**Kick-off: mobile articulated jib crane with a powered rope hoist**

Small machine shops and assembly bays keep asking our catalogue desk for a crane that one person can guide by hand, and that can move to another workplace without foundation bolts. They load machines and fixtures all shift, often two full-height lifts a minute.

**What it must do**
- Lift 200 kg at 2.8 m reach, through 2 m, starting at the floor.
- Lift the full load at 25 m/min or faster.
- Serve at least 240 degrees round the column, and work as close in as 1.2 m.
- Let the operator control the lift with the hand that guides the load. A sideways push of 50 N should move the rated load, and the arm should stay where it is left.
- Stay upright with 1.25 times the rated load at full reach in any direction. If the hook snags, the hoist must not pull the crane over.

**Where it must fit**
- Indoors, on smooth concrete, under a 3.5 m ceiling.
- On a floor patch of 2.4 by 1.5 m, with the towing handle upright.
- No more than 2.5 t in all, for the customers' floors and trucks.
- People move it, empty, a few times a week, without a fork truck.
- Supply is single-phase 230 V, 16 A, through an IEC 60309 inlet.

**Safety**
- Overload protection to EN 14492-2.
- The stop circuit must work without software.

**How we build**
We are a steel fabricator with a turning shop, and we plan 100 cranes a year. That run doesn't justify dies or injection moulds. Final assembly has one bay with slings, so large assemblies must go together by lowering and bolting.

---

## What the load asks for

The payload weighs 1,962 N. At 2.8 m it puts 5.5 kN m on the column, and the jib's own weight, an estimated 235 kg m, brings the tilt to about 7.8 kN m. The elbow sees 1,962 N x 1.4 m = 2.75 kN m, or about 3 kN m with the outer link.

## Decisions

**1. Ballast, not outriggers.** The floor patch is 1.5 m wide, so no foot can stand more than 0.75 m to the side of a central column, and the load would still hang 2 m outside it. Weight has to do the work. The feet stand 625 mm from the column at the tiller end and 665 mm at the sides. Over the nearest edge the rated load tips with 200 x (2.8 - 0.625) = 435 kg m, or 544 at 1.25 times the load. At about 2.28 t in all, I estimate 1,228 kg m holding the crane down. A snagged hook asks for more: at the worst rope angle it pulls 3.64 m from that edge, and tips the crane at 1,228 / 3.64 = 337 kg, against the hoist's limit of 265. With the feet 80 mm further in, on a smaller plate, it would tip at 275, only 4% above the limit. Six 200 mm steel slabs, 895 kg together, give 560 of the 1,228 kg m; without them 668 remains, and a pull of 184 kg would tip the crane. They lie between the pedestal's ribs on a 25 mm base plate, whose end clears the turning steering wheels by 14 mm.

**2. Two equal links of 1,400 mm.** The elbow folds 140 degrees each way, which brings the hook to 2 x 1,400 x cos 70° = 0.96 m. Links of 1,800 and 1,000 mm at the same fold would stop at 1.22 m and miss the target.

**3. The outer link forks over the inner one.** Hanging it underneath is simpler, but lowers the tip by at least the inner beam's 150 mm. With the hook fully up, only about 137 mm is left between the rope's terminal and the fairlead. Two 20 mm fork plates, 210 mm apart, keep both links level.

**4. The hoist sits behind the column.** At the tip its estimated 53 kg would add 115 kg m of tipping moment. Behind the column it helps to balance the jib, and the rope runs over the arm.

**5. A bearing above, rollers below.** Two bearings 200 mm apart in the column top would each see 7.8 / 0.2 = 39 kN. Instead, a self-aligning 22216 bearing carries the weight on top, and two rollers run on a track 750 mm lower. The pair of forces falls to 10.4 kN, or 6.5 kN a roller. A cam follower behind the column takes over when the folded arm lifts a roller. The column is S355 tube, 299 x 10 mm, chosen for stiffness: 7.8 kN m stresses it to only 12 MPa.

**6. The elbow is one clamped post.** Two needle bearings with centres 145 mm apart take 3 / 0.145 = 21 kN each. A 50 mm 42CrMo4 pin and one M16 screw clamp housings, inner rings and spacer together, so the fork can't close. A needle thrust bearing carries the weight.

**7. Friction holds the arm.** At the column, 900 N on a dry pad gives 900 x 0.25 x 0.158 = 36 N m. That holds load and jib at 0.2 degrees of tilt, where they turn the joint with 7.8 kN m x sin 0.2° = 27 N m, and still yields to 50 N at 0.96 m, or 48 N m. A pad force of 600 N would give only 24. The elbow is harder, because the rope tries to straighten it, with 51 N m at full fold. Its pad therefore rubs on a ring that slopes 2 degrees, and its drag grows from 6 to 45 N m as the arm folds.

**8. The lift drive.**

| | At the drum |
|---|---|
| Needed for the payload | 1,962 N x 0.06 m = 118 N m |
| Motor 4.8 N m, 40:1, 91% | 175 N m |
| Lifting limit, 4.3 N m at the motor | 156 N m, a pull of 265 kg |
| Holding brake, 16 N m x 40 | 640 N m |

The reducer's shaft alone carries the 120 mm drum, so no third bearing has to be lined up. The 4 mm rope breaks at 11.3 kN, 5.8 times the payload's weight. Two lowerings a minute return at most 2 x 3.9 kJ, or 131 W, to a 200 W resistor.

**9. A handle in the rope.** The grip slides 5 mm each way against springs, and a Hall sensor turns that travel into speed. The load cell is only pressed between its neighbours, so a broken cell drops nothing.

**10. Wheels for moving, jacks for working.** Four M30 jacks lift the wheels clear. The steering wheels sit 13 mm higher than the load wheels, so the crane leans 0.5 degrees when it stands on them. A 0.2 degree tilt switch then allows only lowering. At 0.3 degrees load and jib would overcome the column's brake, with 41 N m against 36.

## How 100 a year shapes the pieces

- **Base, pedestal and steering yoke:** S235 plate, laser-cut and bent; the base plate is plasma-cut and the ballast flame-cut. Flat pieces weld up without dies.
- **Column and jib:** S355 plate, tube and box section. The bearing seats in head and elbow are cut after welding, which would distort them.
- **Pins, drum, elbow housings:** C45 or 42CrMo4, turned.
- **Sheaves:** acetal, turned; it doesn't swell and loosen its bearings as nylon would.
- **Hoist frame:** 6061 aluminium plate, screwed and dowelled.
- **Hoist covers:** flame-retardant ABS, vacuum-formed over a plug, with 3 degrees of draft.
- **Handle shells:** printed PETG.
- **Bought:** motor, reducer, brake, drive, bearings, wheels, hook, load cell, gas spring, switches and coiled cable.

## Getting power past three moving joints

Mains and control cables climb inside the column and twist in the 25 mm bore of the slew spigot; a buffered post limits the slew and so the twist. The signal cable hangs in a slack loop under the elbow. From the tip a coiled cable surrounds the rope down to the handle. The stop button's two channels act on two contactors by wire, and the brake closes with either.

## Assembly and service

1. Weld the base round its ballast. Fit jacks, wheel boxes and steering, then level it.
2. Bolt on the column.
3. Bolt the jib together on its side, on one brace plate. Lower it over the column, and draw the slew bearing home with four long M10 screws while the slings still hold the jib.
4. Slide the fork over the beam, drop in the pin and tighten it.
5. Build and test the hoist, bolt it on, reeve the rope and hang the handle.
6. Set the limit cams through the lower hatch, with the hoist running.

In service, the slew bearing has a grease nipple. With the arm straight, a key reaches the elbow's drag screw through the fork. The tip sheave's groove is inspected through an arch in each cheek.

## Check against the brief

The model below still lacks the elbow's new rope path, the jacks' switches and a lift control within reach at the top, which are named under the weak spots; all three hold up its release.

| Target | Verdict |
|---|---|
| 200 kg at 2.8 m, 2 m lift | Met by calculation; the hook's seat travels from 25 to 2,025 mm, and at the elbow sleeve the inner beam's two webs alone carry 3 kN m with 80 MPa, against 355 for S355 |
| 25 m/min | Met: 75 rpm x 0.377 m = 28 m/min |
| Two full lifts a minute, all shift | Not shown as a whole: the motor needs 118 / (40 x 0.91) = 3.2 of its 4.8 N m, and the resistor 131 of its 200 W. The hoist's heat must be tested, and the life of the rope and of the welds at the elbow sleeve worked out |
| 240 degrees, in to 1.2 m | Met: 276 degrees, 0.96 m; the base plate's farthest corner is at 1.18 m |
| 3.5 m ceiling | Met: 3.17 m, or 3.19 m with the jacks fully out; the elbow's new sheaves must fit into the 0.31 m above |
| 2.4 x 1.5 m | Met: about 2.10 x 1.47 m |
| 2.5 t | Met on estimate: the pieces add up to about 2.28 t |
| 1.25 times load | Met on estimate on the jacks, with 1,228 kg m against 544; to be tested. Missed where a sloping floor hides that the crane stands on its wheels |
| Snagged hook | Met on estimate on the jacks for a steady pull: 265 kg against 337 kg to tip at the worst rope angle; to be tested at full speed. Missed where a sloping floor hides that the crane stands on its wheels: there 427 / 3.85 = 111 kg tips it |
| Lift controlled by the guiding hand | Missed near the top, where the grip hangs 2.23 m up, above most people's reach |
| 50 N push | Missed beyond about 100 degrees of fold; up to 79 N at the stop |
| Arm stays put | Missed at the elbow: at full fold and 0.2 degrees of tilt, 51 + 10 = 61 N m against at most 45 + 14 = 59 from pad and bearings. The column holds by calculation, with 36 against 27; to be tested |
| Moved by people | Not shown: at 2% rolling resistance it needs about 450 N, too much for one person. How many move it, and where they push, has to be settled and then tested |
| 230 V, 16 A, IEC 60309 | Met by calculation: 9.5 A at full lift, through a 16 A inlet |
| Stop without software | Met as drawn: each channel opens a contactor by wire, and either one closes the brake |
| EN 14492-2 | Limit set at 265 kg; to be tested |

**Weak spots**
- The snag margin is 27%, and it rests on an estimated mass. The first crane must be weighed, and ballasted further if it is light. A snag at full speed can still rock it for a moment, and must be tested.
- At full fold the elbow pad gives 45 N m against 51; bearing friction has to supply the rest. The rope must instead run down the elbow's axis, from a sheave on the inner link to one on the outer, where it can't turn the joint. An even 20 N m from the pad then holds the link at 0.2 degrees of tilt, 3 kN m x sin 0.2° = 10 N m, and yields to 50 N x 1.4 m = 70 N m. What carries the inner link's sheave over the turning fork, within the 0.31 m under the ceiling, has to be worked out.
- With the hook fully up, the grip's lower end is at 1,211 + 1,020 = 2,231 mm, and the stop button is higher still. The crane needs a lift control and a stop that stay within the operator's reach; where they go has to be worked out.
- The tilt switch opens at only 0.2 degrees. Whether the loaded crane's flexing trips it must be tested.
- The jacks have no switches. A floor that slopes the opposite way can hide the lean on the wheels. There the nearest edge is at most 0.29 m from the column, and 2,284 x 0.29 - 235 = 427 kg m hold against the rated load's 200 x (2.8 - 0.29) = 502: the crane would fall. Each jack needs a switch that bars lifting until its foot is lower than the wheels. What trips it within the 3 mm between foot and load wheel, and how its cable enters the pedestal, has to be worked out.

design.py (build123d, millimetres) builds the pieces and their assembly, and ends with product, the parts list, where each made piece names the folder of its shop programs. Its other words: bodies: what moves as one, the first standing still; joins: how the copies of a body hold; joints: a tree, each at 0 in the pose drawn; stops: copies that meet at the end of a range; loops: pins that close a linkage; couples: gears, screws, belts and cables; followers: pushed along until they touch; springs: their two ends; cables: drawn only; order: each copy with the way it comes from, and how far; show: about six seconds of the product at work; carries: the load of its use; yearly: how many are made in a year; spec: the ratings, loads, sizes and flows of such a product; drives: what moves each axis; tools: tool points with their payload. Part 1 of 6:

FILE: design.py
"""Mobile articulated jib crane with a servo rope hoist: 200 kg at 2.8 m, 2 m of lift."""

import math

from build123d import *


def sin(degrees):
    return math.sin(math.radians(degrees))


def cos(degrees):
    return math.cos(math.radians(degrees))


def tan(degrees):
    return math.tan(math.radians(degrees))


def polar(radius, degrees):
    return radius * cos(degrees), radius * sin(degrees)


def bolt_circle(diameter, count, start=0):
    return [polar(diameter / 2, start + 360 * k / count) for k in range(count)]


def grid(xs, ys):
    return [(x, y) for x in xs for y in ys]


def around(centres, points):
    return [(x + u, y + v) for x, y in centres for u, v in points]


BOTH = (-1, 1)

# ---- Threads and fits
PITCH = {3: 0.5, 4: 0.7, 5: 0.8, 6: 1, 8: 1.25, 10: 1.5, 12: 1.75, 16: 2, 20: 2.5, 24: 3, 30: 3.5}
TAP_DRILL = {3: 2.5, 4: 3.3, 5: 4.2, 6: 5, 8: 6.8, 10: 8.5, 12: 10.2, 16: 14, 20: 17.5, 24: 21}
CLEAR = {3: 3.4, 4: 4.5, 5: 5.5, 6: 6.6, 8: 9, 10: 11, 12: 13, 16: 17.5, 20: 22}
SLIP, RUN, SNUG, TIGHT, GLUE, LOOSE = 0.02, 0.06, 0.02, 0.04, 0.1, 0.4  # off a pin in a bearing, off a journal, on a bearing seat, in a press fit, in a glued seat, on a cut hole
SHEAVE_GRIP = 0.1  # a bearing's interference in its sheave, which is of acetal so that the seat doesn't swell loose
CIRCLIP = {20: (19, 2.6, 3.6), 25: (23.9, 3, 4.2)}  # DIN 471: groove, width of the ring, gap
CLIP_T, CLIP_SLOT, CLIP_END = 1.2, 1.3, 5
E_CLIP = {6: (12, 0.7, 5.3), 9: (18.5, 1.1, 7.6)}  # DIN 6799, by its groove: outside, thickness, gap
SHIM_D, SHIM_T = {20: 28, 25: 35}, 2  # DIN 988, under each circlip; thinner or thicker ones take up the scatter of a bent or welded width
CLIP_ROOM = SHIM_T + LOOSE / 2  # from a plate to the circlip's groove
EDGE_BREAK, HAND_HOLE_D = 0.4, 30  # on the open edges of plates and tubes too large to tumble, and round their openings from this size on
MOUTH = 0.5  # the chamfer of a screw hole that lies in the open

# ---- Axes and the pose
ARM_Z, INNER_L, OUTER_L = 2915, 1400, 1400
SLEW, FOLD, STEER, TILLER_LEAN = -102, -75, 82, 12
LIFT_UP, LIFT_DOWN, ROPE_D, PAYLOAD = 1020, 980, 4, 200

# ---- Base plate and jacks
DECK, BASE_T, BASE_X, BASE_W, BASE_R = 70, 25, (-680, 950), 1460, 50
JACKS = grid((-625, 865), (-665, 665))
JACK_D, JACK_SHANK_D, JACK_L, JACK_LIFT, JACK_RELIEF, JACK_SQUARE, JACK_SQUARE_L, JACK_END_D = 30, 34, 252, 28, 6, 19, 24, 25
NUT_D, NUT_FLANGE_D, NUT_FLANGE_T, NUT_RECESS, NUT_SCREWS = 56, 96, 5, (46, 8), bolt_circle(78, 2)
FOOT_D, FOOT_DISC_T, FOOT_BOSS_D, FOOT_T, FOOT_RECESS_D, FOOT_FLOOR, FOOT_PIN_D, PAD_T = 100, 9, 44, 16, 32, 10, 20, 3
JACK_RETRACT = DECK - BASE_T - NUT_FLANGE_T - FOOT_DISC_T - PAD_T  # the foot's boss goes up into the nut, so that the crane rolls with 14 mm under the feet by the tiller and 27 under the others
JACK_Z = PAD_T + FOOT_T
JACK_SHOULDER = DECK - JACK_Z + JACK_LIFT  # it meets the nut before the thread can run out of it
JACK_THREAD_L = JACK_SHOULDER - JACK_RELIEF
HANDWHEEL_D, HANDWHEEL_RIM, HANDWHEEL_HUB, HANDWHEEL_KNOB = 150, 18, (40, 30), (24, 80)  # lifting a corner takes 17 N m: both hands on the rim, or a spanner on the square

# ---- Wheel boxes
LOAD_WHEEL, STEER_WHEEL = (200, 25, 52), (160, 20, 47)  # tread, bore, bearing seat
WHEEL_W, WHEEL_HUB, WHEEL_LIFT = 50, 60, 3  # the jacks hold the wheels just off the floor
STEER_LIFT = 16  # on its wheels the crane leans 0.5 degrees toward the tiller, so that the tilt switch bars lifting until it is jacked level
BOXES, WHEEL_SLOT = grid((628,), (-450, 450)), (215, 140)
HOOD_L, HOOD_W, HOOD_H, HOOD_T, HOOD_R = 356, 170, 142, 6, 8
BOX_FOOT, BOX_FOOT_T, BOX_WINDOW = (380, 250), 8, (330, 146)
BOX_SCREWS, BOX_THREAD, BOX_RIB_X, BOX_RIB = grid((-140, -50, 50, 140), (-107, 107)), 10, 80, (36, 92)
LOAD_AXLE_Z = WHEEL_LIFT + LOAD_WHEEL[0] / 2
AXLE_SPACER = (32, 3, 18)  # tube, wall, length

# ---- Pedestal: a hexagon with two of its corners on the y axis
PED_R, PED_TOP_R, PED_H, PED_T, PED_BEND_R = 530, 450, 1000, 6, 8
PED_TOP_T, PED_CABLE_D = 20, 100
PED_TILT = math.degrees(math.atan((PED_R - PED_TOP_R) * cos(30) / PED_H))
PED_RIB_T, PED_RIB_START, PED_RIB_RIM = 8, 60, 55
BALLAST_T, BALLAST_START, BALLAST_END, BALLAST_GAP = 200, 75, 428, 3
INLET_AT, INLET_WINDOW, INLET_PANEL = (120, 560), (110, 290), (160, 340, 2)  # on the back
INLET_SCREWS, INLET_Y, ISOLATOR_Y, INLET_BAR_Y = grid((-68, 68), (-155, 155)), -48, 52, -115
EARTH_AT, PEDESTAL_EARTH_AT, CABLE_CLIP_AT, CABLE_CLIP = (35, -134), (0, -190), (-42, 8), (10, 14.6, 12, 13, 1.6)  # cable, loop, band, reach to the screw, legs
INLET_D, INLET_FIXING, ISOLATOR_FIXING = 46, grid((-28, 28), (-28, 28)), grid((-18, 18), (-18, 18))  # IEC 60309, 16 A
EARTH_BAR, EARTH_BAR_SCREWS, EARTH_TERMINALS, EARTH_TERMINAL = (100, 12), grid((-44, 44), (0,)), grid(range(-33, 34, 11), (0,)), (8, 7)
KEY_Y, KEY_HOLE_D, KEY_NOTCH = 112, 22.5, (3.4, 13.1)  # IEC 60947-5-1, 22 mm
KEY_BARREL, KEY_BEZEL, KEY_RIM, KEY_FACE, KEY_TALL, KEY_DEPTH, KEY_NUT = (22, 38), 28, 4, 17, 37, 45, (27, 4)
TILT_SWITCH, TILT_AT, TILT_SCREWS = (70, 50, 30), (0, 205), grid((-25, 25), (0,))  # inside the pedestal, over the window

# ---- Tiller bracket and steering
STEER_X = -790
BRACKET_X, BRACKET_LEG_X, BRACKET_Z, BRACKET_W, BRACKET_T, BRACKET_KNEE = -870, -615, (260, 378), 180, 12, 30
BRACKET_COVER, BRACKET_SCREW_X = (430, 190, 5), (-835, -530)
KING_BEARING = (30, 62, 17.25, 16, 14, 7.5, 16)  # 30206: bore, outside, width, cone, cup, roller, rollers
STEER_HEAD_D, STEER_HEAD_H, STEER_FLANGE, STEER_CUP_DEPTH, STEER_SCREWS = 80, 70, (126, 12), 16, bolt_circle(104, 4, 45)
YOKE_X, YOKE_Z, YOKE_GAP, YOKE_T, YOKE_TOP_T, YOKE_FLOOR, YOKE_SLOT = (-70, 353), (60, 240), 122, 8, 15, (140, 10), (64, 20)
KING_COLLAR_D, KING_THREAD_L = 40, 33
KING_LOW = BRACKET_Z[0] - STEER_FLANGE[1] + STEER_CUP_DEPTH  # backs of the two cups
KING_HIGH = BRACKET_Z[0] + STEER_HEAD_H - STEER_CUP_DEPTH
STEER_AXLE_Z = STEER_LIFT + STEER_WHEEL[0] / 2
TILLER_PIVOT, STEM, STEM_Z = (290, 205), (50, 60, 3, 6), (-36, 788)  # box: depth, width, wall, corner
PIN_SPACER = (27, 3, 30)
LOOP_D, LOOP_WALL, LOOP_TOP, LOOP_R, LOOP_HALF, LOOP_SLANT = 28, 2, 872, 95, 135, 28
LEVER_AT, LEVER_T, LEVER_W, LEVER_KNEE, LEVER_TIP, LEVER_ARM, LEVER_SWING = (-12, 735), 5, 18, 62, (122, -35), 26, 35
STRUT, STRUT_LAP = (25, 5), 10
LATCH_D, LATCH_EYE, LATCH_L, LATCH_TRAVEL, LATCH_GROOVE = 12, (8, 11), 111, 15, 9
E_CLIP_T = E_CLIP[LATCH_GROOVE][1]
LATCH_GUIDE_T, LATCH_CHEEK, LATCH_CHEEK_GAP = 15, (38, 64, 5), 38
LATCH_SEAT = LATCH_GUIDE_T + LATCH_CHEEK[1]  # the top of the lower guide, under the stem's end
LATCH_SPRING = dict(wire=1.4, outer=17, active_coils=12, free_length=80, fitted_length=LATCH_CHEEK[1] - E_CLIP_T - 2.5)
GAS_L, GAS_STROKE, GAS_ROD, GAS_TUBE, GAS_BODY = 245, 80, 8, 18, 122  # the tiller's return spring
GAS_PIN, GAS_EYE, GAS_T, GAS_END, GAS_GROOVE, GAS_Y = 8, 16, 10, 20, 6, 41
TILLER_STUD_AT, YOKE_STUD_AT = ((STEM[0] + GAS_EYE) / 2, STEM_Z[0]), (92, 211)

# ---- Column
FLANGE_T, FLANGE_HOLE_D, FLANGE_BOLTS, PLUMB_SCREWS = 20, 260, bolt_circle(720, 6, 30), bolt_circle(720, 6, 8)
COLUMN_D, COLUMN_WALL, COLUMN_TOP, CAP_T = 299, 10, 2810, 20
COLUMN_Z = DECK + PED_H + PED_TOP_T + FLANGE_T
GUSSET, GUSSET_T, GUSSET_TOE = (165, 265), 12, 15
TRACK_D, TRACK_H, TRACK_Z = 316, 60, 2144
SLEW_BEARING = (80, 140, 33)  # 22216
SPIGOT_D, SPIGOT_STUB_D, SPIGOT_SHOULDER, SPIGOT_BORE = 100, 90, 70, 25
SLEW_CLAMP, SLEW_CLAMP_SCREWS, CLAMP_GAP = (92, 10), bolt_circle(54, 4, 45), 1  # a shaft ends by the gap short of the plate that clamps its bearing or hub
DRAW_SCREW = (10, 55)
POST_D, POST_PLAY, BUFFER, SLEW_BUFFER, SLEW_BUFFER_R, SLEW_MIDDLE = 24, 0.25, (36, 20), (56, 20), 131, -90
SLEW_POST_Z, SLEW_BUFFER_Z = (1 - CAP_T, 26), 5  # from the top of the cap

# ---- Head and inner link: x along the arm, z from the middle of the beam
HEAD_D, HEAD_Z, HEAD_SEAT_D, HEAD_SHOULDER_D, HEAD_SCREWS, HEAD_CAP_T = 170, (-78, 70), 140.1, 126, bolt_circle(155, 4, 45), 4
SLEW_BEARING_Z = COLUMN_TOP + SPIGOT_SHOULDER - ARM_Z
SLEW_SEAL, SEAL_RING_T, NIPPLE_AT = (100, 120, 12), 12, (0, -45)
HEAD_GLAND_Z, HEAD_GLAND_SEAT = 48, (24, 1)  # the mains cable leaves by one side and the base's control cable by the other, 100 mm below the rope
UPRIGHT_X, UPRIGHT_D = 205, 120
UPRIGHT_WINDOW_D = 70  # into the beam; wide enough that the signal cable hangs clear of its edge
BEAM_W, BEAM_H, BEAM_WALL, BEAM_R, BEAM_X, BEAM_END_T = 100, 150, 5, 7, (UPRIGHT_X + UPRIGHT_D, 1530), 5
LUG_T, LUG_END, LUG_H, LUG_SCREWS = 15, 195, 135, grid((130,), (-45, 40))
LUG_DOWEL, LUG_DOWELS = (16, 26), grid((168,), (-45, 40))  # they carry the jib, 7 kN on each; the screws only clamp
TAIL_T, TAIL_Z, TAIL_KNEE, TAIL_HOLE, TAIL_DROP = 10, (-97, 120), 150, (-175, -10, 60), 80
MOUNT_X, MOUNT_T, MOUNT_W, MOUNT_SCREWS, MOUNT_PORT = -253, 12, 270, grid((-100, 100), (-35, 20)), (95, 75, 64, 40)
BRACE_T, BRACE_X, BRACE_FOOT, BRACE_ANGLE, BRACE_HALF, BRACE_EAR_R, BRACE_SILL = 10, (80, 1170), -715, 38, 55, 22, -535
BRACE_START, BRACE_STEP, BRACE_HOLE_D = (1000, -125), 162, 50  # holes and ties alternate down the diagonal
TIE_D, TIE_WALL = 24, 5
TIE_Z = (BEAM_H + TIE_D) / 2
DIAGONAL = [(BRACE_START[0] - k * BRACE_STEP * cos(BRACE_ANGLE), BRACE_START[1] - k * BRACE_STEP * sin(BRACE_ANGLE)) for k in range(5)]
EAR_TIES = [(450, TIE_Z), (1090, TIE_Z), (420, -TIE_Z)]
TIES = [*EAR_TIES, (1075, -TIE_Z), *DIAGONAL[1::2]]
BOLT_X, BOLT_Z = 250, (40, -45, -188, -408, -628)
BRACE_BOLTS = [*TIES, *grid((BOLT_X,), BOLT_Z)]
CARRIAGE_T, CARRIAGE_GAP, CARRIAGE_R, CARRIAGE_HOLE_D = 10, 64, 195, 322
CARRIAGE_LOBE, CARRIAGE_NOSE, CARRIAGE_BACK, CARRIAGE_WEB = (215, 212, 75), (345, 70, 20), 95, (210, 130)
CARRIAGE_Z = TRACK_Z - ARM_Z - CARRIAGE_GAP / 2  # top of the ring plate
ROLLER_D, ROLLER_H, ROLLER_ANGLE, ROLLER_BEARING, ROLLER_PIN_HEAD = 116, 52, 37, (25, 52, 15, 33.6), (32, 5)  # 6205
ROLLERS = [polar((TRACK_D + ROLLER_D) / 2, side * ROLLER_ANGLE) for side in BOTH]
FOLLOWER, FOLLOWER_COLLAR, FOLLOWER_THREAD, FOLLOWER_LUG_R, FOLLOWER_SPACER_L = (47, 24, 25.6), (24, 18, 1), (19.4, 40.4), 30, 9  # KRE47
FOLLOWER_AT = (-(TRACK_D + FOLLOWER[0]) / 2 - 0.2, 0)  # set by its eccentric collar; it takes over when the folded arm lifts one roller off the track
BRAKE_BAR, BRAKE_L, BRAKE_THREAD, BRAKE_THREAD_L, BRAKE_SCREW_L, BRAKE_GAP, BRAKE_PAD_L = 32, 100, 24, 45, 25, 6, 25
BRAKE_BORE = TAP_DRILL[BRAKE_THREAD]
BRAKE_SPRING = dict(wire=4, outer=20, active_coils=9, free_length=62.7, fitted_length=50)  # 900 N, or 2.6 MPa on the pad

# ---- Elbow
ELBOW_BEARING, ELBOW_RING_W = (50, 72, 22, 58), 23  # NA4910-2RS, and its wider inner ring
SLEEVE_BORE, SLEEVE_D, SLEEVE_L, ELBOW_BUFFER_X, BEAM_CABLE_X = 66, 84, 167, 198, 1155
ELBOW_SPACER = (65, 7, 57, 2)  # tube, wall, and the diameter and length of its ends
ELBOW_THRUST, THRUST_RACE_T, SLEEVE_COLLAR_D = (85, 110, 4), 1, 120  # AXK 85110 between two washers AS 85110
DRAG_R, DRAG_RING_T, DRAG_SLOPE, DRAG_PAD = 105, 10.5, 2, (22, 30)  # the ring's thickness is that at its middle
DRAG_BARREL, DRAG_BORE, DRAG_PLUNGER_L, DRAG_SCREW = (30, 158), (23.5, 143), 71, (10, 25)
DRAG_RING_SCREWS = [polar(DRAG_R, side * 15) for side in BOTH]  # where the pad never comes
DRAG_SPRING = dict(wire=4.5, outer=22.5, active_coils=5, free_length=46, fitted_length=42.2)  # 143 N/mm
FORK_GAP, FORK_T, FORK_R, FORK_L, FORK_END_W, FORK_CABLE_X = 210, 20, 115, 745, 170, 260
STOP_BAR, STOP_BAR_X, STOP_BAR_SCREWS = (110, 25, 15), 170, grid((-40, 0, 40), (0,))
HOUSING_D, HOUSING_FLANGE, HOUSING_SCREWS = 145, (186, 12), bolt_circle(166, 6, 30)
HOUSING_BOSS_D, HOUSING_RELIEF, HOUSING_WELL_D, HOUSING_FLOOR = 140, (57, 84, 2), 92, 13
HOUSING_Z = (SLEEVE_L + ELBOW_RING_W - ELBOW_BEARING[2]) / 2  # its face lies on the inner ring and, above, on the thrust bearing
PIN_HEAD_D, PIN_TOP, ELBOW_WASHER = 90, 158, (88, 12)
PIN_SEAT = HOUSING_Z + HOUSING_FLOOR
GUIDE_BUSH, GUIDE_BUSH_FLANGE, GUIDE_SCREW_DOWN = (36, 46, 52), (60, 4), 15
CARRIER_D, CARRIER_T, CARRIER_GROOVE = 120, 20, (28, 8.5)
GUIDE_X, GUIDE_PITCH_D, GUIDE_OD, GUIDE_W, GUIDE_BEARING = 43, 80, 85, 23, (17, 35, 10, 22.8)  # 6003
STUD_COLLAR = (22, 3)  # a guide stud's head, and each washer on it
GUIDE_CAP, GUIDE_CAP_R, GUIDE_CAP_SINK = (172, 40), 14, (20, 14)
CARRIER_Z = PIN_TOP + GUIDE_BUSH_FLANGE[1]
GUIDE_Z = CARRIER_Z + CARRIER_T + STUD_COLLAR[1]
GROOVE_R, GROOVE_FLARE = 2.5, 20

# ---- Outer link: x from the elbow axis
WEB_T, WEB_X, WEB_Z, BELLY_END, STRIP_R = 5, (448, 1240), (-5, 90), 1035, 5
WEB_HOLES = [(527, -43, 68), (677, -43, 62), (808, -39, 45)]
BULKHEAD_TOP = 15
CHEEK_T, CHEEK_TOP, CHEEK_RAMP, CHEEK_NOSE, CHEEK_CHIN = 8, 182, (1170, 1290), 1528, (1460, 1515, 50)
CHEEK_ARCH_X, CHEEK_ARCH_D = 1315, 80  # the sheave's groove is inspected through it
TIP_PITCH_D, TIP_OD, TIP_RIM_W, TIP_HUB, TIP_BEARING = 140, 152, 20, (64, 38), (20, 42, 12, 27)  # 6004
TIP_AXLE, TIP_TIE = (OUTER_L - TIP_PITCH_D / 2, 97), (1421, 97)
DISC_D, DISC_T, DISC_ROPE_D, DISC_SCREWS = 180, 10, 20, [(-45, 25), (42, -25), (42, 25)]
FAIRLEAD, FAIRLEAD_THROAT, FAIRLEAD_R, FAIRLEAD_SCREWS = (56, 12), 10, 30, bolt_circle(40, 2, 45)
COIL_R, COIL_D, COIL_TURNS, COIL_ANGLE, COIL_SPREAD = 74, 8, 22, 205, 3  # the top pitch is three times the lowest
SOCKET_H, PLUG_H, PLUG_SEAT = 3, 48, 12

# ---- Hoist: x along the arm, from the middle of its body, y across it, from the middle of the drum
HOIST_L, HOIST_H, HOIST_R, HOIST_Z, HOIST_SHEET = 374, 314, 36, 55, 1.5
HOIST_X = MOUNT_X - HOIST_L / 2
FRONT_T, FRONT_H, ROPE_WINDOW, GLAND_Y = 20, 230, (64, 20), (80, 110, -95)
HOIST_CHEEK_T, CHEEK_GAP, HOIST_BULKHEAD_T, HOIST_W = 15, 84, 10, 409
HOOD_WIDTH = HOIST_W + 6
HOIST_Y = -(CHEEK_GAP + HOIST_CHEEK_T) / 2  # the body is centred on the gear cheek
WALL_Y = [HOIST_Y - (HOIST_W - HOIST_BULKHEAD_T) / 2, HOIST_Y, -HOIST_Y, HOIST_Y + (HOIST_W - HOIST_BULKHEAD_T) / 2]
FRONT_SCREW_Z, COVER_SCREW_X, HOOD_SCREW_Z = (-100, 100), (-100, 100), 70
VENT, VENTS = (60, 4), grid(range(-120, 121, 20), (150,))  # over the braking resistor and under the reducer
HATCH, HATCH_WINDOW, HATCH_AT = (176, 84), (130, 72), (0, -146)
HATCH_SCREWS, HATCH_VENTS, CLINCH = grid((-78, 78), (0,)), grid(range(-60, 61, 10), (0,)), (5.4, 0.9, 7.9, 2)
COVER_D, COVER_LAP, COVER_WALL, COVER_DRAFT, COVER_EDGE_R, COVER_PLAY = 186, 14, 2, 3, 28, 1
WIRE_WAY, MOTOR_WINDOW = (118, -108, 50), 210
CHEEK_WINDOWS = [(side * WIRE_WAY[0], *WIRE_WAY[1:]) for side in BOTH]
DRUM_Z, DRUM_D, DRUM_FLANGE, DRUM_RELIEF, DRUM_LEAD, DRUM_TURNS = 20, 120, (140, 5), 7, 5.5, 9
DRUM_GROOVE, DRUM_WELL_D, DRUM_WASHER, WRAPS = (2.4, 2, 60), 44, (42, 6), 6.5  # floor, depth, angle
DRUM_W = 2 * (DRUM_FLANGE[1] + DRUM_RELIEF) + DRUM_LEAD * DRUM_TURNS
GROOVE_START, ANCHOR_SCREWS, ANCHOR_DEPTH, ANCHOR_SCREW_L = DRUM_FLANGE[1] + DRUM_RELIEF - DRUM_LEAD / 2, (24, 35), 40, 10
ANCHOR_SPOT = (6, 8, 9)  # width, depth and run-out of the notch in whose floor the rope's hole starts
KEEPER, KEEPER_HUB_D, KEEPER_PIN_D, KEEPER_AT = (32, 60), 16, 10, polar(78.5, 135)
CHEEK_TIE_T, CHEEK_TIE_BACK, CHEEK_TIE_Z = 20, -115, [DRUM_Z + side * 85 for side in BOTH]
CHEEK_SCREW_X, CHEEK_DOWEL_X, CHEEK_DOWEL, CHEEK_TIE_Y = (-100, 100), 130, (8, 30), (-20, 20)
CHEEK_SCREWS, CHEEK_DOWELS = grid(CHEEK_SCREW_X, CHEEK_TIE_Z), grid((CHEEK_DOWEL_X,), CHEEK_TIE_Z)
FRONT_SCREWS = grid(WALL_Y, FRONT_SCREW_Z) + grid(CHEEK_TIE_Y, CHEEK_TIE_Z)
RATIO, REDUCER_D, REDUCER_L, REDUCER_PILOT, REDUCER_SCREWS = 40, 115, 145, (80, 5), bolt_circle(100, 4, 45)
OUTPUT_D, OUTPUT_L, OUTPUT_KEY, OUTPUT_COLLAR_D, OUTPUT_THREAD, OUTPUT_HOLE_D = 32, 58, (10, 8, 50), 40, (12, 28), 50  # the drum hangs on this shaft alone
LIMIT_SWITCH, LIMIT_SCREWS, LIMIT_HOLE_D, LIMIT_SHAFT, LIMIT_WAY = (80, 80, 62), grid((-46, 46), (0,)), 72, (12, 40), (75, -60, 20)
LIMIT_LID = (70, 46, 12)
DRIVER_DISC, DRIVER_PIN, DRIVER_R, DRIVER_SUNK = (68, 5), (6, 24), 28, 12  # a pin in the drum turns the limit switch by a slot, which needs no alignment
MOTOR_SQUARE, MOTOR_L, MOTOR_PILOT, MOTOR_SCREWS, MOTOR_FLANGE_T, MOTOR_SHAFT = 130, 145, (110, 5), bolt_circle(145, 4, 45), 12, (22, 40)
HOLDING_BRAKE, BRAKE_SCREWS, BRAKE_KEY, MOTOR_KEY, ENCODER = (128, 48.4, 19), bolt_circle(112, 3, 90), (6, 6, 14), (6, 6, 28), (58, 3, 20)
DRIVE, DRIVE_AT, DRIVE_SCREWS = (150, 160, 85), (-85, 55), grid((-60, 60), (-86, 86))
SUPPLY, SUPPLY_AT, SUPPLY_SCREWS = (99, 82, 30), (85, 95), grid((-37, 37), (-31, 31))
FILTER, FILTER_AT, FILTER_SCREWS = (60, 50, 40), (-110, -105), grid((-38, 38), (0,))
CONTACTOR, CONTACTORS_AT, CONTACTOR_SCREWS = (45, 58, 57), [(-20, -100), (35, -100)], [(-15, -34), (15, 34)]
RESISTOR, RESISTOR_AT, RESISTOR_SCREWS = (140, 40, 20), (0, 118), grid((-77, 77), (0,))
CONTROL_BOARD, CONTROL_AT, CONTROL_HOLES = (120, 80), (90, -5), grid((-55, 55), (-35, 35))
CONTROL_PLUGS = {"supply": (-44, -32), "drive": (-22, -32), "limits": (12, -32), "resistor": (34, -32), "contactor 1": (-39, 32), "contactor 2": (-19, 32), "brake": (-3, 32), "handle": (28, 32),
                 "base": (38, 21)}
BOARD_T, BOARD_LIFT, HOIST_BAR_AT = 1.6, 8, (-110, -58)

# ---- Handle: z from the underside of its chassis, x toward the display
HANDLE_Z, HANDLE_TURN = 1376, 103
CHASSIS_D, CHASSIS_T, SHELL_SCREWS, SHELL_WALL = 186, 5, bolt_circle(172, 4, 22.5), 3
BAND_AF, BAND_H, BAND_CORNER_R, BAND_EDGE, SHELL_BOSS_D, SHELL_PILOT = 200, 86, 45, 6, 12, 3.3
DISH_D, DISH_FLOOR_D, DISH_DEPTH, DISH_HOLE_D, DISH_SCREW_SEAT = 194, 100, 27, 52, 7
CONE_D, CONE_TOP_D, CONE_H, CONE_FLANGE, CONE_HOLE_D = 160, 84, 128, (186, 5), 24
CONE_Z0 = CHASSIS_T + BAND_H
TOWER_D, TOWER_H, STOP_BOSS_D, STOP_AT = 34, 68, 44, 55
DISPLAY_D, BUTTON_D, BUTTON_ANGLE = 22, 16, 45
LOAD_CELL, CELL_HUB, CELL_RIM_D, CELL_NIPPLE = (20.5, 44, 16), (30, 1), 36, (6, 38)  # bore, outside, height; it is pressed between its hub and its rim
CELL_CUP, CUP_FOOT, CUP_WELL, CUP_SLOT, CUP_SCREWS = (70, 89), (34, 51), (45, 29.2), (8, 15), bolt_circle(58, 4, 45)
CELL_CAP_T, CAP_PILOT, CAP_NECK, ROD_BUSH = 10, 3, (32, 116), (20, 23, 15)
CELL_CAP_Z = CHASSIS_T + CELL_CUP[1]
CELL_Z = CELL_CAP_Z - CAP_PILOT - LOAD_CELL[2]
ROD_D, ROD_L, ROD_HEAD, TERMINAL = ROD_BUSH[0], 188, (32, 10), (9, 85, 20)
SHAFT_D, SHAFT_COLLAR, SHAFT_L, SHAFT_END = 20, (42, 6), 173, 20
SHAFT_STUD, SHAFT_TOP, SHAFT_FILLET, CUP_THREAD_L = 20, 28, 1.5, 27
CHASSIS_SCREWS = bolt_circle(33, 2)  # they key the chassis to the shaft, and so the grip sensor to its magnet
GRIP_D, GRIP_Z, GRIP_FLANGE, GRIP_WELL, GRIP_TRAVEL, GRIP_PIN, GRIP_PIN_Z = 42, (-165, -12), (70, 5), 29, 5, (6, 40), -90
SHEATH_WALL, SHEATH_Z, MAGNET, HALL_AT, EYE_AT, SENSOR_L = 3, (-165, -34), (6, 3), (0, 28), (-42, 0), 40
GRIP_SPRING = dict(wire=1.8, outer=27, active_coils=5, free_length=48, fitted_length=35)
SWIVEL_D, SWIVEL_CAP_T, SWIVEL_CUP_H, SWIVEL_BORE, SWIVEL_FLOOR, SWIVEL_SCREWS = 66, 22, 61, 36, 10, bolt_circle(51, 4, 45)
SWIVEL_SINK, THRUST_BEARING = (9, 6), (17, 30, 9)  # 51103
HOOK_BAR, HOOK_R, HOOK_DROP, HOOK_TURN = 20, 27, 98, 50
HOOK_SHANK = SWIVEL_FLOOR + THRUST_BEARING[2]
CASTLE_NUT, HOOK_PIN_Z, SIGHT_HOLE_D = (13, 22, 19, 4.5), HOOK_SHANK + 15.5, 8  # DIN 935: hexagon's height, crown, height, slot
SPRING_PIN_D, SPRING_PIN_L, SPRING_PIN_WALL, SPRING_PIN_CHAMFER, SPRING_PIN_SLOT = 4, 24, 0.8, 0.75, 0.48  # ISO 8752
SWIVEL_Z = -SHAFT_L - SWIVEL_CAP_T - SWIVEL_CUP_H
HANDLE_BOARD, HANDLE_BOARD_AT, HANDLE_BOARD_HOLES = (90, 48), (0, -46), grid((-40, 40), (-19, 19))
HANDLE_PLUGS = {"hand": (-28, 19), "grip": (-16, 19), "cell": (-2, 19), "display": (14, 19), "left": (26, 19), "right": (26, -19), "coil": (-20, -19)}

# ---- Travel, from the stops
SLEW_HALF = 180 - math.degrees(math.asin((BEAM_W / 2 + TAIL_T + SLEW_BUFFER[0] / 2) / SLEW_BUFFER_R))
FORK_TAPER = math.degrees(math.asin(FORK_R / math.hypot(FORK_L, FORK_END_W / 2)) - math.atan2(FORK_END_W / 2, FORK_L))
FOLD_HALF = 180 + FORK_TAPER - math.degrees(math.asin((FORK_R + BUFFER[0] / 2) / ELBOW_BUFFER_X))
YOKE_HALF = YOKE_GAP / 2 + YOKE_T
STEER_HALF = 90 + math.degrees(math.asin((BASE_X[0] - STEER_X) / math.hypot(YOKE_X[1], YOKE_HALF)) - math.atan2(YOKE_HALF, YOKE_X[1]))
YOKE_EDGE = (STEM[0] / 2 / cos(TILLER_LEAN) + (YOKE_Z[1] - TILLER_PIVOT[1]) * tan(TILLER_LEAN), YOKE_Z[1] - YOKE_TOP_T - TILLER_PIVOT[1])  # behind and above the tiller's pivot
TILLER_SWING = TILLER_LEAN + math.degrees(math.atan2(YOKE_EDGE[1], YOKE_EDGE[0]) + math.acos(STEM[0] / 2 / math.hypot(*YOKE_EDGE)))


# ======== Features that many pieces share

UP, DOWN = (Align.CENTER, Align.CENTER, Align.MIN), (Align.CENTER, Align.CENTER, Align.MAX)
X, Y, Z = Vector(1, 0, 0), Vector(0, 1, 0), Vector(0, 0, 1)


def aim(point, way, across=None):
    """A place whose z runs along way."""
    return Location(Plane(origin=point, z_dir=way, x_dir=across or (Y if abs(Vector(way).X) > 0.5 else X)))


def on_top(points, z):
    return [Pos(x, y, z) for x, y in points]


def underneath(points, z):
    return [aim((x, y, z), -Z) for x, y in points]


def outline(*corners):
    """A flat shape; a third number rounds that corner."""
    with BuildSketch() as shape:
        Polygon(*[corner[:2] for corner in corners], align=None)
        for x, y, radius in (corner for corner in corners if len(corner) == 3):
            fillet(shape.vertices().sort_by_distance((x, y, 0))[0], radius)
    return shape.sketch


def half_section(*corners):
    """What is revolved about z: corners are (diameter, z), and a third number chamfers that corner."""
    with BuildSketch() as shape:
        Polygon(*[(corner[0] / 2, corner[1]) for corner in corners], align=None)
        for diameter, z, size in (corner for corner in corners if len(corner) == 3):
            chamfer(shape.vertices().sort_by_distance((diameter / 2, z, 0))[0], size)
    return Plane.XZ * shape.sketch


def cut_holes(points, diameter):
    with Locations(*points):
        Circle(diameter / 2, mode=Mode.SUBTRACT)


def drill(places, diameter, depth):
    with Locations(*places):
        Cylinder(diameter / 2, depth, align=DOWN, mode=Mode.SUBTRACT)


def tap(places, size, depth):
    """A blind thread, drilled three pitches deeper."""
    drill(places, size, depth)
    drill(places, TAP_DRILL[size], depth + 3 * PITCH[size])


def countersink(places, size):
    """For the head of ISO 10642."""
    with Locations(*places):
        Cone(size / 2, 1.12 * size, 0.62 * size, align=DOWN, mode=Mode.SUBTRACT)


def dowel_hole(places, diameter, depth):
    """A blind reamed hole; the drill goes a little deeper and leaves its point."""
    drilled = diameter - 0.25
    drill(places, diameter, depth)
    drill(places, drilled, depth + 0.5)
    with Locations(*[place * aim((0, 0, -depth - 0.5), -Z) for place in places]):
        Cone(drilled / 2, 0, 0.3 * drilled, align=UP, mode=Mode.SUBTRACT)


def break_edges(plate):
    """On both faces of a plate: its outline and its openings, but not the screw holes. The edges are dressed with a flap disc before painting."""
    levels = plate.faces().filter_by(Plane.XY).group_by(Axis.Z)
    chamfer([edge for face in levels[0] + levels[-1] for wire in face.wires() if wire.length > math.pi * HAND_HOLE_D for edge in wire.edges()], EDGE_BREAK)


def make_plate(length, width, thickness):
    with BuildPart() as plate:
        Box(length, width, thickness, align=UP)
    return plate.part


def make_pin(diameter, length):
    with BuildPart() as pin:
        Cylinder(diameter / 2, length, align=UP)
    return pin.part


def make_tube(diameter, wall, length):
    with BuildPart() as tube:
        Cylinder(diameter / 2, length, align=UP)
        Hole(diameter / 2 - wall)
    return tube.part


def box_section(width, height, wall, corner):
    with BuildSketch() as section:
        RectangleRounded(width, height, corner)
        RectangleRounded(width - 2 * wall, height - 2 * wall, corner - wall, mode=Mode.SUBTRACT)
    return section.sketch


def make_spring(sizes):
    return make_tube(sizes["outer"], sizes["wire"], sizes["fitted_length"])


def clip_end(diameter, z, way):
    """The corners of a circlip groove that starts at z, and of the shaft's end beyond it."""
    groove = CIRCLIP[diameter][0]
    return [(diameter - SLIP, z), (groove, z), (groove, z + way * CLIP_SLOT), (diameter - SLIP, z + way * CLIP_SLOT), (diameter - SLIP, z + way * CLIP_END, 1), (0, z + way * CLIP_END)]


def make_axle(diameter, span):
    """A plain pin with a shim and a circlip outside each end of span."""
    groove = span / 2 + CLIP_ROOM
    with BuildPart() as axle:
        revolve(half_section(*clip_end(diameter, -groove, -1)[::-1], *clip_end(diameter, groove, 1)), Axis.Z)
    return axle.part


# ======== Base

def make_base_plate():
    with BuildPart() as plate:
        with BuildSketch():
            with Locations((sum(BASE_X) / 2, 0)):
                RectangleRounded(BASE_X[1] - BASE_X[0], BASE_W, BASE_R)
            with Locations(*BOXES):
                RectangleRounded(*WHEEL_SLOT, 15, mode=Mode.SUBTRACT)
            cut_holes(JACKS, NUT_D + 2)
        extrude(amount=BASE_T)
        break_edges(plate)
        with Locations(*underneath(around(BOXES, BOX_SCREWS), 0)):
            CounterSinkHole(BOX_THREAD / 2, BOX_THREAD / 2 + MOUTH, BASE_T, 90)
        tap(underneath(around(JACKS, NUT_SCREWS), 0), 6, 14)
    return plate.part


NUT_FLOOR = NUT_RECESS[1] - NUT_FLANGE_T


def make_jack_nut():
    """The base plate rests on its flange."""
    recess = NUT_RECESS[0]
    with BuildPart() as nut:
        revolve(half_section((recess, -NUT_FLANGE_T, 0.5), (NUT_FLANGE_D, -NUT_FLANGE_T, 0.5), (NUT_FLANGE_D, 0, 0.5), (NUT_D, 0), (NUT_D, BASE_T, 1), (JACK_D, BASE_T), (JACK_D, NUT_FLOOR), (recess, NUT_FLOOR)), Axis.Z)
        drill(on_top(NUT_SCREWS, 0), CLEAR[6], NUT_FLANGE_T)
        countersink(underneath(NUT_SCREWS, -NUT_FLANGE_T), 6)
    return nut.part


def make_jack_screw():
    top = JACK_L + JACK_SQUARE_L
    with BuildPart() as screw:
        revolve(half_section(*clip_end(FOOT_PIN_D, -FOOT_FLOOR - 0.2, -1)[::-1], (FOOT_PIN_D - SLIP, 0), (JACK_D, 0, 2), (JACK_D, JACK_THREAD_L), (JACK_END_D, JACK_THREAD_L), (JACK_END_D, JACK_SHOULDER),
                             (JACK_SHANK_D, JACK_SHOULDER), (JACK_SHANK_D, JACK_L, 0.5), (JACK_END_D, JACK_L), (JACK_END_D, top, 1), (0, top)), Axis.Z)
        with BuildSketch(Plane.XY.offset(JACK_L)):
            Circle(JACK_D)
            Rectangle(JACK_SQUARE, JACK_SQUARE, mode=Mode.SUBTRACT)
        extrude(amount=JACK_SQUARE_L, mode=Mode.SUBTRACT)
        tap([Pos(0, 0, top)], 6, 13)
    return screw.part


def make_jack_foot():
    bore, recess = FOOT_PIN_D + 0.5, FOOT_T - FOOT_FLOOR
    with BuildPart() as foot:
        revolve(half_section((FOOT_RECESS_D, 0), (FOOT_D, 0, 0.5), (FOOT_D, FOOT_DISC_T, 2), (FOOT_BOSS_D, FOOT_DISC_T), (FOOT_BOSS_D, FOOT_T, 1),
                             (bore, FOOT_T, 0.5), (bore, recess), (FOOT_RECESS_D, recess)), Axis.Z)
    return foot.part


def make_jack_pad():
    return make_tube(FOOT_D - 4, (FOOT_D - 4 - FOOT_RECESS_D) / 2, PAD_T)


def make_box_foot():
    with BuildPart() as foot:
        with BuildSketch():
            RectangleRounded(*BOX_FOOT, 8)
            RectangleRounded(*BOX_WINDOW, 8, mode=Mode.SUBTRACT)
            cut_holes(BOX_SCREWS, CLEAR[BOX_THREAD])
        extrude(amount=BOX_FOOT_T)
        break_edges(foot)
    return foot.part


def arch(width, height, radius):
    return outline((-width / 2, 0), (width / 2, 0), (width / 2, height, radius), (-width / 2, height, radius))


def make_wheel_hood():
    with BuildPart() as hood:
        with BuildSketch(Plane.YZ):
            add(arch(HOOD_W, HOOD_H, HOOD_R + HOOD_T))
            add(arch(HOOD_W - 2 * HOOD_T, HOOD_H - HOOD_T, HOOD_R), mode=Mode.SUBTRACT)
        extrude(amount=HOOD_L / 2, both=True)
        chamfer([side for end in hood.faces().filter_by(Plane.YZ) for side in end.edges() if side.bounding_box().max.Z > HOOD_T], EDGE_BREAK)
        drill([aim((0, HOOD_W / 2, LOAD_AXLE_Z - DECK - BOX_FOOT_T), Y)], LOAD_WHEEL[1] + LOOSE, HOOD_W)
    return hood.part


def make_box_end():
    with BuildPart() as end:
        extrude(arch(HOOD_W - 2 * HOOD_T - LOOSE, HOOD_H - HOOD_T - LOOSE / 2, HOOD_R), HOOD_T)
    return end.part


def make_gusset(size, toe, thickness):
    width, height = size
    with BuildPart() as gusset:
        extrude(outline((toe, 0), (width, 0), (width, toe), (toe, height), (0, height), (0, toe)), thickness)
    return gusset.part


def make_box_rib():
    return make_gusset(BOX_RIB, 8, BOX_FOOT_T)


def make_load_axle():
    return make_axle(LOAD_WHEEL[1], HOOD_W)


def make_axle_spacer():
    return make_tube(*AXLE_SPACER)


# ======== Pedestal

def facet(angle):
    """The inside of the pedestal's face that looks toward angle; y runs up its slope."""
    inside = PED_R * cos(30) - PED_T / cos(PED_TILT)
    return Plane(origin=(*polar(inside, angle), 0), x_dir=(*polar(1, angle + 90), 0), z_dir=(*polar(cos(PED_TILT), angle), sin(PED_TILT)))


def facet_half_width(up):
    return (PED_R * cos(30) - PED_T / cos(PED_TILT) - up * sin(PED_TILT)) * tan(30)


FACET_Y = (0, (PED_H - PED_T * sin(PED_TILT)) / cos(PED_TILT))
FACET_BEND = facet(0).z_dir.get_angle(facet(60).z_dir)
FACET_TAPER = math.degrees(math.atan(sin(PED_TILT) * tan(30)))
FACET_SETBACK = PED_BEND_R * tan(FACET_BEND / 2) / cos(FACET_TAPER)


def facet_corners(left, right):
    """The flat part of a face, with its edges cut back by left and right."""
    low, high = FACET_Y
    return [(left - facet_half_width(low), low), (facet_half_width(low) - right, low), (facet_half_width(high) - right, high), (left - facet_half_width(high), high)]


FACETS = {-60: (0, FACET_SETBACK), 0: (FACET_SETBACK, FACET_SETBACK), 60: (FACET_SETBACK, 0)}


def make_pedestal_half():
    with BuildPart() as half:
        for angle, edges in FACETS.items():
            extrude(facet(angle) * outline(*facet_corners(*edges)), PED_T)
        corners = [facet(0).from_local_coords(corner) for corner in facet_corners(*FACETS[0])]
        out = facet(0).z_dir
        for low, high, side in ((corners[0], corners[3], -1), (corners[1], corners[2], 1)):
            edge = Face(Wire.make_polygon([low, high, high + out * PED_T, low + out * PED_T]))
            revolve(edge, Axis(low - out * PED_BEND_R, (high - low) * side), FACET_BEND)
        seams = half.edges().filter_by(lambda edge: edge.length > PED_H).sort_by(Axis.Y)
        chamfer([seams[0], seams[-1]], EDGE_BREAK)
    return half.part


def make_pedestal_inlet_half():
    face = facet(-60).location * Pos(*INLET_AT, PED_T)
    with BuildPart() as half:
        add(make_pedestal_half())
        with BuildSketch(Plane(face)):
            RectangleRounded(*INLET_WINDOW, 10)
        extrude(amount=-PED_T, mode=Mode.SUBTRACT)
        drill([face * Pos(x, y) for x, y in [*INLET_SCREWS, PEDESTAL_EARTH_AT]], 6, PED_T)
        drill([face * Pos(x, y) for x, y in around([TILT_AT], TILT_SCREWS)], CLEAR[5], PED_T)
    return half.part


def make_pedestal_rib():
    low = PED_R * cos(30) - PED_T - 3
    high = low - PED_H * tan(PED_TILT)
    sill, lintel, inner = BALLAST_T, PED_H - 2 * PED_RIB_RIM, PED_RIB_START + PED_RIB_RIM
    with BuildPart() as rib:
        with BuildSketch():
            add(outline((PED_RIB_START, 0), (low, 0), (high, PED_H), (PED_RIB_START, PED_H)))
            add(outline((inner, sill, 40), (low - PED_RIB_RIM - sill * tan(PED_TILT), sill, 40), (low - PED_RIB_RIM - lintel * tan(PED_TILT), lintel, 40), (inner, lintel, 40)), mode=Mode.SUBTRACT)
        extrude(amount=PED_RIB_T)
    return rib.part


def make_ballast_slab():
    """Fills the bay between two ribs."""
    side = PED_RIB_T + BALLAST_GAP  # clear of the rib and its weld
    near, far = [(reach * cos(30) + side / 2, reach / 2 - side * cos(30)) for reach in (BALLAST_START, BALLAST_END)]
    with BuildPart() as slab:
        extrude(outline((near[0], -near[1]), (far[0], -far[1], 15), (BALLAST_END / cos(30), 0, 30), (*far, 15), near), BALLAST_T)
    return slab.part


def make_hexagon_plate(thickness, hole, *patterns):
    with BuildPart() as plate:
        with BuildSketch() as shape:
            RegularPolygon(PED_TOP_R + 2, 6, rotation=30)
            fillet(shape.vertices(), PED_BEND_R + PED_T)
            cut_holes([(0, 0)], hole)
            for points, diameter in patterns:
                cut_holes(points, diameter)
        extrude(amount=thickness)
        break_edges(plate)
    return plate.part


def make_pedestal_top():
    return make_hexagon_plate(PED_TOP_T, PED_CABLE_D, (FLANGE_BOLTS, 20))


CLIP_SCREW_AT = (CABLE_CLIP_AT[0] + CABLE_CLIP[3], CABLE_CLIP_AT[1])


def make_inlet_panel():
    with BuildPart() as panel:
        with BuildSketch():
            RectangleRounded(*INLET_PANEL[:2], 8)
            cut_holes(INLET_SCREWS, CLEAR[6])
            cut_holes([(0, INLET_Y)], INLET_D)
            cut_holes([(0, ISOLATOR_Y)], 10)
            cut_holes([(x, y + INLET_Y) for x, y in INLET_FIXING] + [(x, y + ISOLATOR_Y) for x, y in ISOLATOR_FIXING], CLEAR[4])
            cut_holes(around([(0, INLET_BAR_Y)], EARTH_BAR_SCREWS), CLEAR[4])
            cut_holes([EARTH_AT], CLEAR[6])
            cut_holes([(0, KEY_Y)], KEY_HOLE_D)
            with Locations((0, KEY_Y)):
                Rectangle(*KEY_NOTCH, align=(Align.CENTER, Align.MIN), mode=Mode.SUBTRACT)
            cut_holes([CLIP_SCREW_AT], CLEAR[5])
        extrude(amount=INLET_PANEL[2])
        break_edges(panel)
    return panel.part


# ======== Steering and tiller

def make_bracket_cheek():
    def pedestal(z):
        return (z - DECK) * tan(PED_TILT) - PED_R * cos(30)
    low, high = BRACKET_Z
    with BuildPart() as cheek:
        extrude(outline((BRACKET_LEG_X, DECK), (pedestal(DECK), DECK), (pedestal(high), high), (BRACKET_X, high), (BRACKET_X, low),
                        (BRACKET_LEG_X - BRACKET_KNEE, low, 10), (BRACKET_LEG_X, low - BRACKET_KNEE, 10)), BRACKET_T)
        break_edges(cheek)
        tap([aim((x, high, BRACKET_T / 2), Y) for x in BRACKET_SCREW_X], 6, 14)
    return cheek.part


def make_bracket_floor():
    with BuildPart() as floor:
        with BuildSketch():
            with Locations((BRACKET_X + BRACKET_T - STEER_X, 0)):
                Rectangle(BRACKET_LEG_X - BRACKET_KNEE - BRACKET_X - BRACKET_T, BRACKET_W - 2 * BRACKET_T, align=(Align.MIN, Align.CENTER))
            cut_holes([(0, 0)], STEER_HEAD_D + LOOSE)
            cut_holes(STEER_SCREWS, CLEAR[8])
        extrude(amount=BRACKET_T)
    return floor.part


def make_bracket_nose():
    return make_plate(BRACKET_W - 2 * BRACKET_T, BRACKET_Z[1] - BRACKET_Z[0], BRACKET_T)


COVER_SCREWS = grid(BRACKET_SCREW_X, [side * (BRACKET_W - BRACKET_T) / 2 for side in BOTH])


def make_bracket_cover():
    with BuildPart() as cover:
        with BuildSketch():
            RectangleRounded(*BRACKET_COVER[:2], 3, align=(Align.MIN, Align.CENTER))
            cut_holes([(x - BRACKET_X, y) for x, y in COVER_SCREWS], CLEAR[6])
        extrude(amount=BRACKET_COVER[2])
        break_edges(cover)
    return cover.part


def make_steering_head():
    seat, (flange, thick) = KING_BEARING[1] - 1.5 * TIGHT, STEER_FLANGE
    low, high = KING_LOW - BRACKET_Z[0], KING_HIGH - BRACKET_Z[0]
    with BuildPart() as head:
        revolve(half_section((seat, -thick, 0.5), (flange, -thick, 1), (flange, 0, 1), (STEER_HEAD_D, 0), (STEER_HEAD_D, STEER_HEAD_H, 1), (seat, STEER_HEAD_H, 0.5),
                             (seat, high), (seat - 8, high), (seat - 8, low), (seat, low)), Axis.Z)
        drill(on_top(STEER_SCREWS, 0), 8, thick)
    return head.part

KING_JOURNAL_END = KING_HIGH + KING_BEARING[2] - YOKE_Z[1] - 3


def make_king_pin():
    journal = KING_BEARING[0] + SNUG
    collar, end = KING_LOW - KING_BEARING[2] - YOKE_Z[1], KING_JOURNAL_END
    with BuildPart() as pin:
        revolve(half_section((0, -YOKE_TOP_T), (KING_BEARING[0], -YOKE_TOP_T, 2), (KING_BEARING[0], 0), (KING_COLLAR_D, 0), (KING_COLLAR_D, collar), (journal, collar), (journal, end, 1),
                             (20, end), (20, end + KING_THREAD_L, 1.5), (0, end + KING_THREAD_L)), Axis.Z)
    return pin.part


def make_yoke_cheek():
    (back, front), (low, high) = YOKE_X, YOKE_Z
    with BuildPart() as cheek:
        with BuildSketch():
            add(outline((back / 2, low, 20), (front, low), (front, high), (back, high)))
            cut_holes([(0, STEER_AXLE_Z), TILLER_PIVOT], STEER_WHEEL[1] + LOOSE)
        extrude(amount=YOKE_T)
        break_edges(cheek)
    return cheek.part


def make_yoke_top():
    """Its front edge stops the tiller, upright and lowered."""
    front = TILLER_PIVOT[0] - YOKE_EDGE[0]
    with BuildPart() as top:
        with BuildSketch():
            with Locations((YOKE_X[0], 0)):
                Rectangle(front - YOKE_X[0], YOKE_GAP, align=(Align.MIN, Align.CENTER))
            cut_holes([(0, 0)], KING_BEARING[0] + LOOSE)
        extrude(amount=YOKE_TOP_T)
        break_edges(top)
    return top.part


def make_yoke_floor():
    """The latch's strike: as the tiller rises, the bolt lands on its face at 26 degrees, rides up 12 mm and drops into the hole."""
    length, thick = YOKE_FLOOR
    latch = TILLER_PIVOT[0] + (TILLER_PIVOT[1] - YOKE_Z[0] - thick / 2) * tan(TILLER_LEAN) - (YOKE_X[1] - YOKE_T)
    with BuildPart() as floor:
        with BuildSketch():
            Rectangle(length, YOKE_GAP, align=(Align.MAX, Align.CENTER))
            cut_holes([(latch, 0)], LATCH_D + 3)
        extrude(amount=thick)
    return floor.part


def make_yoke_nose():
    half, slot, sill, high = YOKE_GAP / 2, YOKE_SLOT[0] / 2, YOKE_SLOT[1], YOKE_Z[1] - YOKE_Z[0]
    with BuildPart() as nose:
        extrude(outline((-half, 0), (half, 0), (half, high), (slot, high), (slot, sill, 6), (-slot, sill, 6), (-slot, high), (-half, high)), YOKE_T)
    return nose.part


def make_yoke_pin():
    return make_axle(STEER_WHEEL[1], 2 * YOKE_HALF)


def make_pin_spacer():
    return make_tube(*PIN_SPACER)


LEVER_RISE = (STEM[1] / 2 - LEVER_AT[0]) * tan(LEVER_SWING) + LEVER_W / 2 / cos(LEVER_SWING)
LEVER_SLOT = (LEVER_AT[1] - LEVER_W / 2 - 1.5, round(LEVER_AT[1] + LEVER_RISE + 1.4, 1), LEVER_T + 1)  # from, to, width; its upper end takes the hand's squeeze, not the wire


def make_tiller_stem():
    depth, width, wall, _ = STEM
    with BuildPart() as stem:
        extrude(Pos(0, 0, STEM_Z[0]) * box_section(*STEM), STEM_Z[1] - STEM_Z[0])
        drill([aim((0, width / 2, 0), Y)], STEER_WHEEL[1] + 0.25, width)
        drill([aim((depth / 2, *LEVER_AT), X)], CLEAR[6], depth)
        with BuildSketch(Plane.XZ.offset(-width / 2)):
            with Locations((0, (LEVER_SLOT[0] + LEVER_SLOT[1]) / 2)):
                SlotOverall(LEVER_SLOT[1] - LEVER_SLOT[0], LEVER_SLOT[2], rotation=90)
        extrude(amount=wall, mode=Mode.SUBTRACT)
    return stem.part


LOOP_LEG = (LOOP_HALF + LOOP_R * sin(LOOP_SLANT) - STEM[1] / 2) / cos(LOOP_SLANT) + LOOP_D / 2  # with stock for the mitre


def loop_path():
    """The centre line of the tiller's loop, with its grip bar along x."""
    bend = Vector(LOOP_HALF + LOOP_R * sin(LOOP_SLANT), -LOOP_R - LOOP_R * cos(LOOP_SLANT))
    end = bend - Vector(*polar(LOOP_LEG, LOOP_SLANT))
    with BuildLine() as path:
        Line((-LOOP_HALF, 0), (LOOP_HALF, 0))
        for side in BOTH:
            TangentArc((side * LOOP_HALF, 0), (side * bend.X, bend.Y), tangent=(side, 0))
            Line((side * bend.X, bend.Y), (side * end.X, end.Y))
    return path.wire()


def make_tiller_loop():
    path = loop_path()
    with BuildPart() as loop:
        with BuildSketch(Plane(path @ 0, z_dir=path % 0)):
            Circle(LOOP_D / 2)
            Circle(LOOP_D / 2 - LOOP_WALL, mode=Mode.SUBTRACT)
        sweep(path=path)
        with Locations((0, -LOOP_R, 0)):
            Box(STEM[1], 3 * LOOP_R, 2 * LOOP_D, align=(Align.CENTER, Align.MAX, Align.CENTER), mode=Mode.SUBTRACT)
    return loop.part


STRUT_L = LOOP_TOP - LOOP_D / 2 - STEM_Z[1] + STRUT_LAP


def make_loop_strut():
    return make_plate(STRUT[0], STRUT_L, STRUT[1])


def make_latch_lever():
    half, (tip_x, tip_y) = LEVER_W / 2, LEVER_TIP
    with BuildPart() as lever:
        with BuildSketch():
            add(outline((-half, -half, 6), (LEVER_KNEE - 3, -half, 20), (tip_x - 4, tip_y - 6, 4), (tip_x + 4, tip_y + 6, 4), (LEVER_KNEE + 3, half, 30), (-half, half, 6)))
            cut_holes([(0, 0)], 6.3)
            cut_holes([(LEVER_ARM, 0)], LEVER_T)
        extrude(amount=LEVER_T)
    return lever.part


LEVER_SPACER_L = STEM[0] / 2 - STEM[2] - LEVER_T / 2 - 0.2


def make_lever_spacer():
    return make_tube(10, 1.5, LEVER_SPACER_L)


def make_latch_guide():
    with BuildPart() as guide:
        with BuildSketch():
            RectangleRounded(STEM[0], STEM[1], STEM[3])
            cut_holes([(0, 0)], LATCH_D + 0.2)
        extrude(amount=LATCH_GUIDE_T)
    return guide.part


def make_latch_cheek():
    return make_plate(*LATCH_CHEEK)


def make_latch_bolt():
    """Runs in two guides, the lower one close above the yoke's floor. It goes in from below, with the pull wire on its eye."""
    eye, high = LATCH_EYE
    groove, top = LATCH_GROOVE, E_CLIP_T + 0.05 - LATCH_SEAT
    with BuildPart() as bolt:
        revolve(half_section((0, -LATCH_L), (LATCH_D, -LATCH_L, 2), (LATCH_D, -LATCH_SEAT), (groove, -LATCH_SEAT), (groove, top), (LATCH_D, top),
                             (LATCH_D, 0, 1), (eye, 0), (eye, high, 0.5), (0, high)), Axis.Z)
        drill([aim((eye / 2, 0, high / 2), X)], 3, eye)
    return bolt.part


GAS_CLIP_Z = GAS_T + 0.5


def make_gas_stud(length):
    """It is welded on, and carries an eye of the gas spring and an E-clip."""
    groove = GAS_CLIP_Z + E_CLIP[GAS_GROOVE][1] + 0.1
    with BuildPart() as stud:
        revolve(half_section((0, -length), (GAS_EYE, -length), (GAS_EYE, 0, 0.5), (GAS_PIN, 0), (GAS_PIN, GAS_CLIP_Z), (GAS_GROOVE, GAS_CLIP_Z), (GAS_GROOVE, groove), (GAS_PIN, groove),
                             (GAS_PIN, groove + 2, 0.5), (0, groove + 2)), Axis.Z)
    return stud.part


def make_tiller_stud():
    return make_gas_stud(STEM[1])


def make_yoke_stud():
    return make_gas_stud((YOKE_GAP - GAS_T) / 2 - GAS_Y)


# ======== Column

def make_column_flange():
    return make_hexagon_plate(FLANGE_T, FLANGE_HOLE_D, (FLANGE_BOLTS, CLEAR[20]), (PLUMB_SCREWS, 12))


def make_column_tube():
    return make_tube(COLUMN_D, COLUMN_WALL, COLUMN_TOP - CAP_T - COLUMN_Z)


def make_column_gusset():
    return make_gusset(GUSSET, GUSSET_TOE, GUSSET_T)


def make_roller_track():
    """Bored to suit the tube as it is measured, and welded on with 309L wire. It is stainless and the rollers are chromed, so that it runs dry for the brake's sake."""
    bore = COLUMN_D + LOOSE
    with BuildPart() as track:
        revolve(half_section((bore, 0, 1), (TRACK_D, 0, 1), (TRACK_D, TRACK_H, 1), (bore, TRACK_H, 1)), Axis.Z)
    return track.part


def make_column_cap():
    with BuildPart() as cap:
        with BuildSketch():
            Circle(COLUMN_D / 2)
            cut_holes([(0, 0)], SPIGOT_STUB_D + 0.6)
            cut_holes([polar(SLEW_BUFFER_R, SLEW_MIDDLE)], POST_D + POST_PLAY)
        extrude(amount=CAP_T)
    return cap.part


def make_slew_post():
    return make_pin(POST_D, SLEW_POST_Z[1] - SLEW_POST_Z[0])


SPIGOT_TOP = SPIGOT_SHOULDER + SLEW_BEARING[2] - CLAMP_GAP
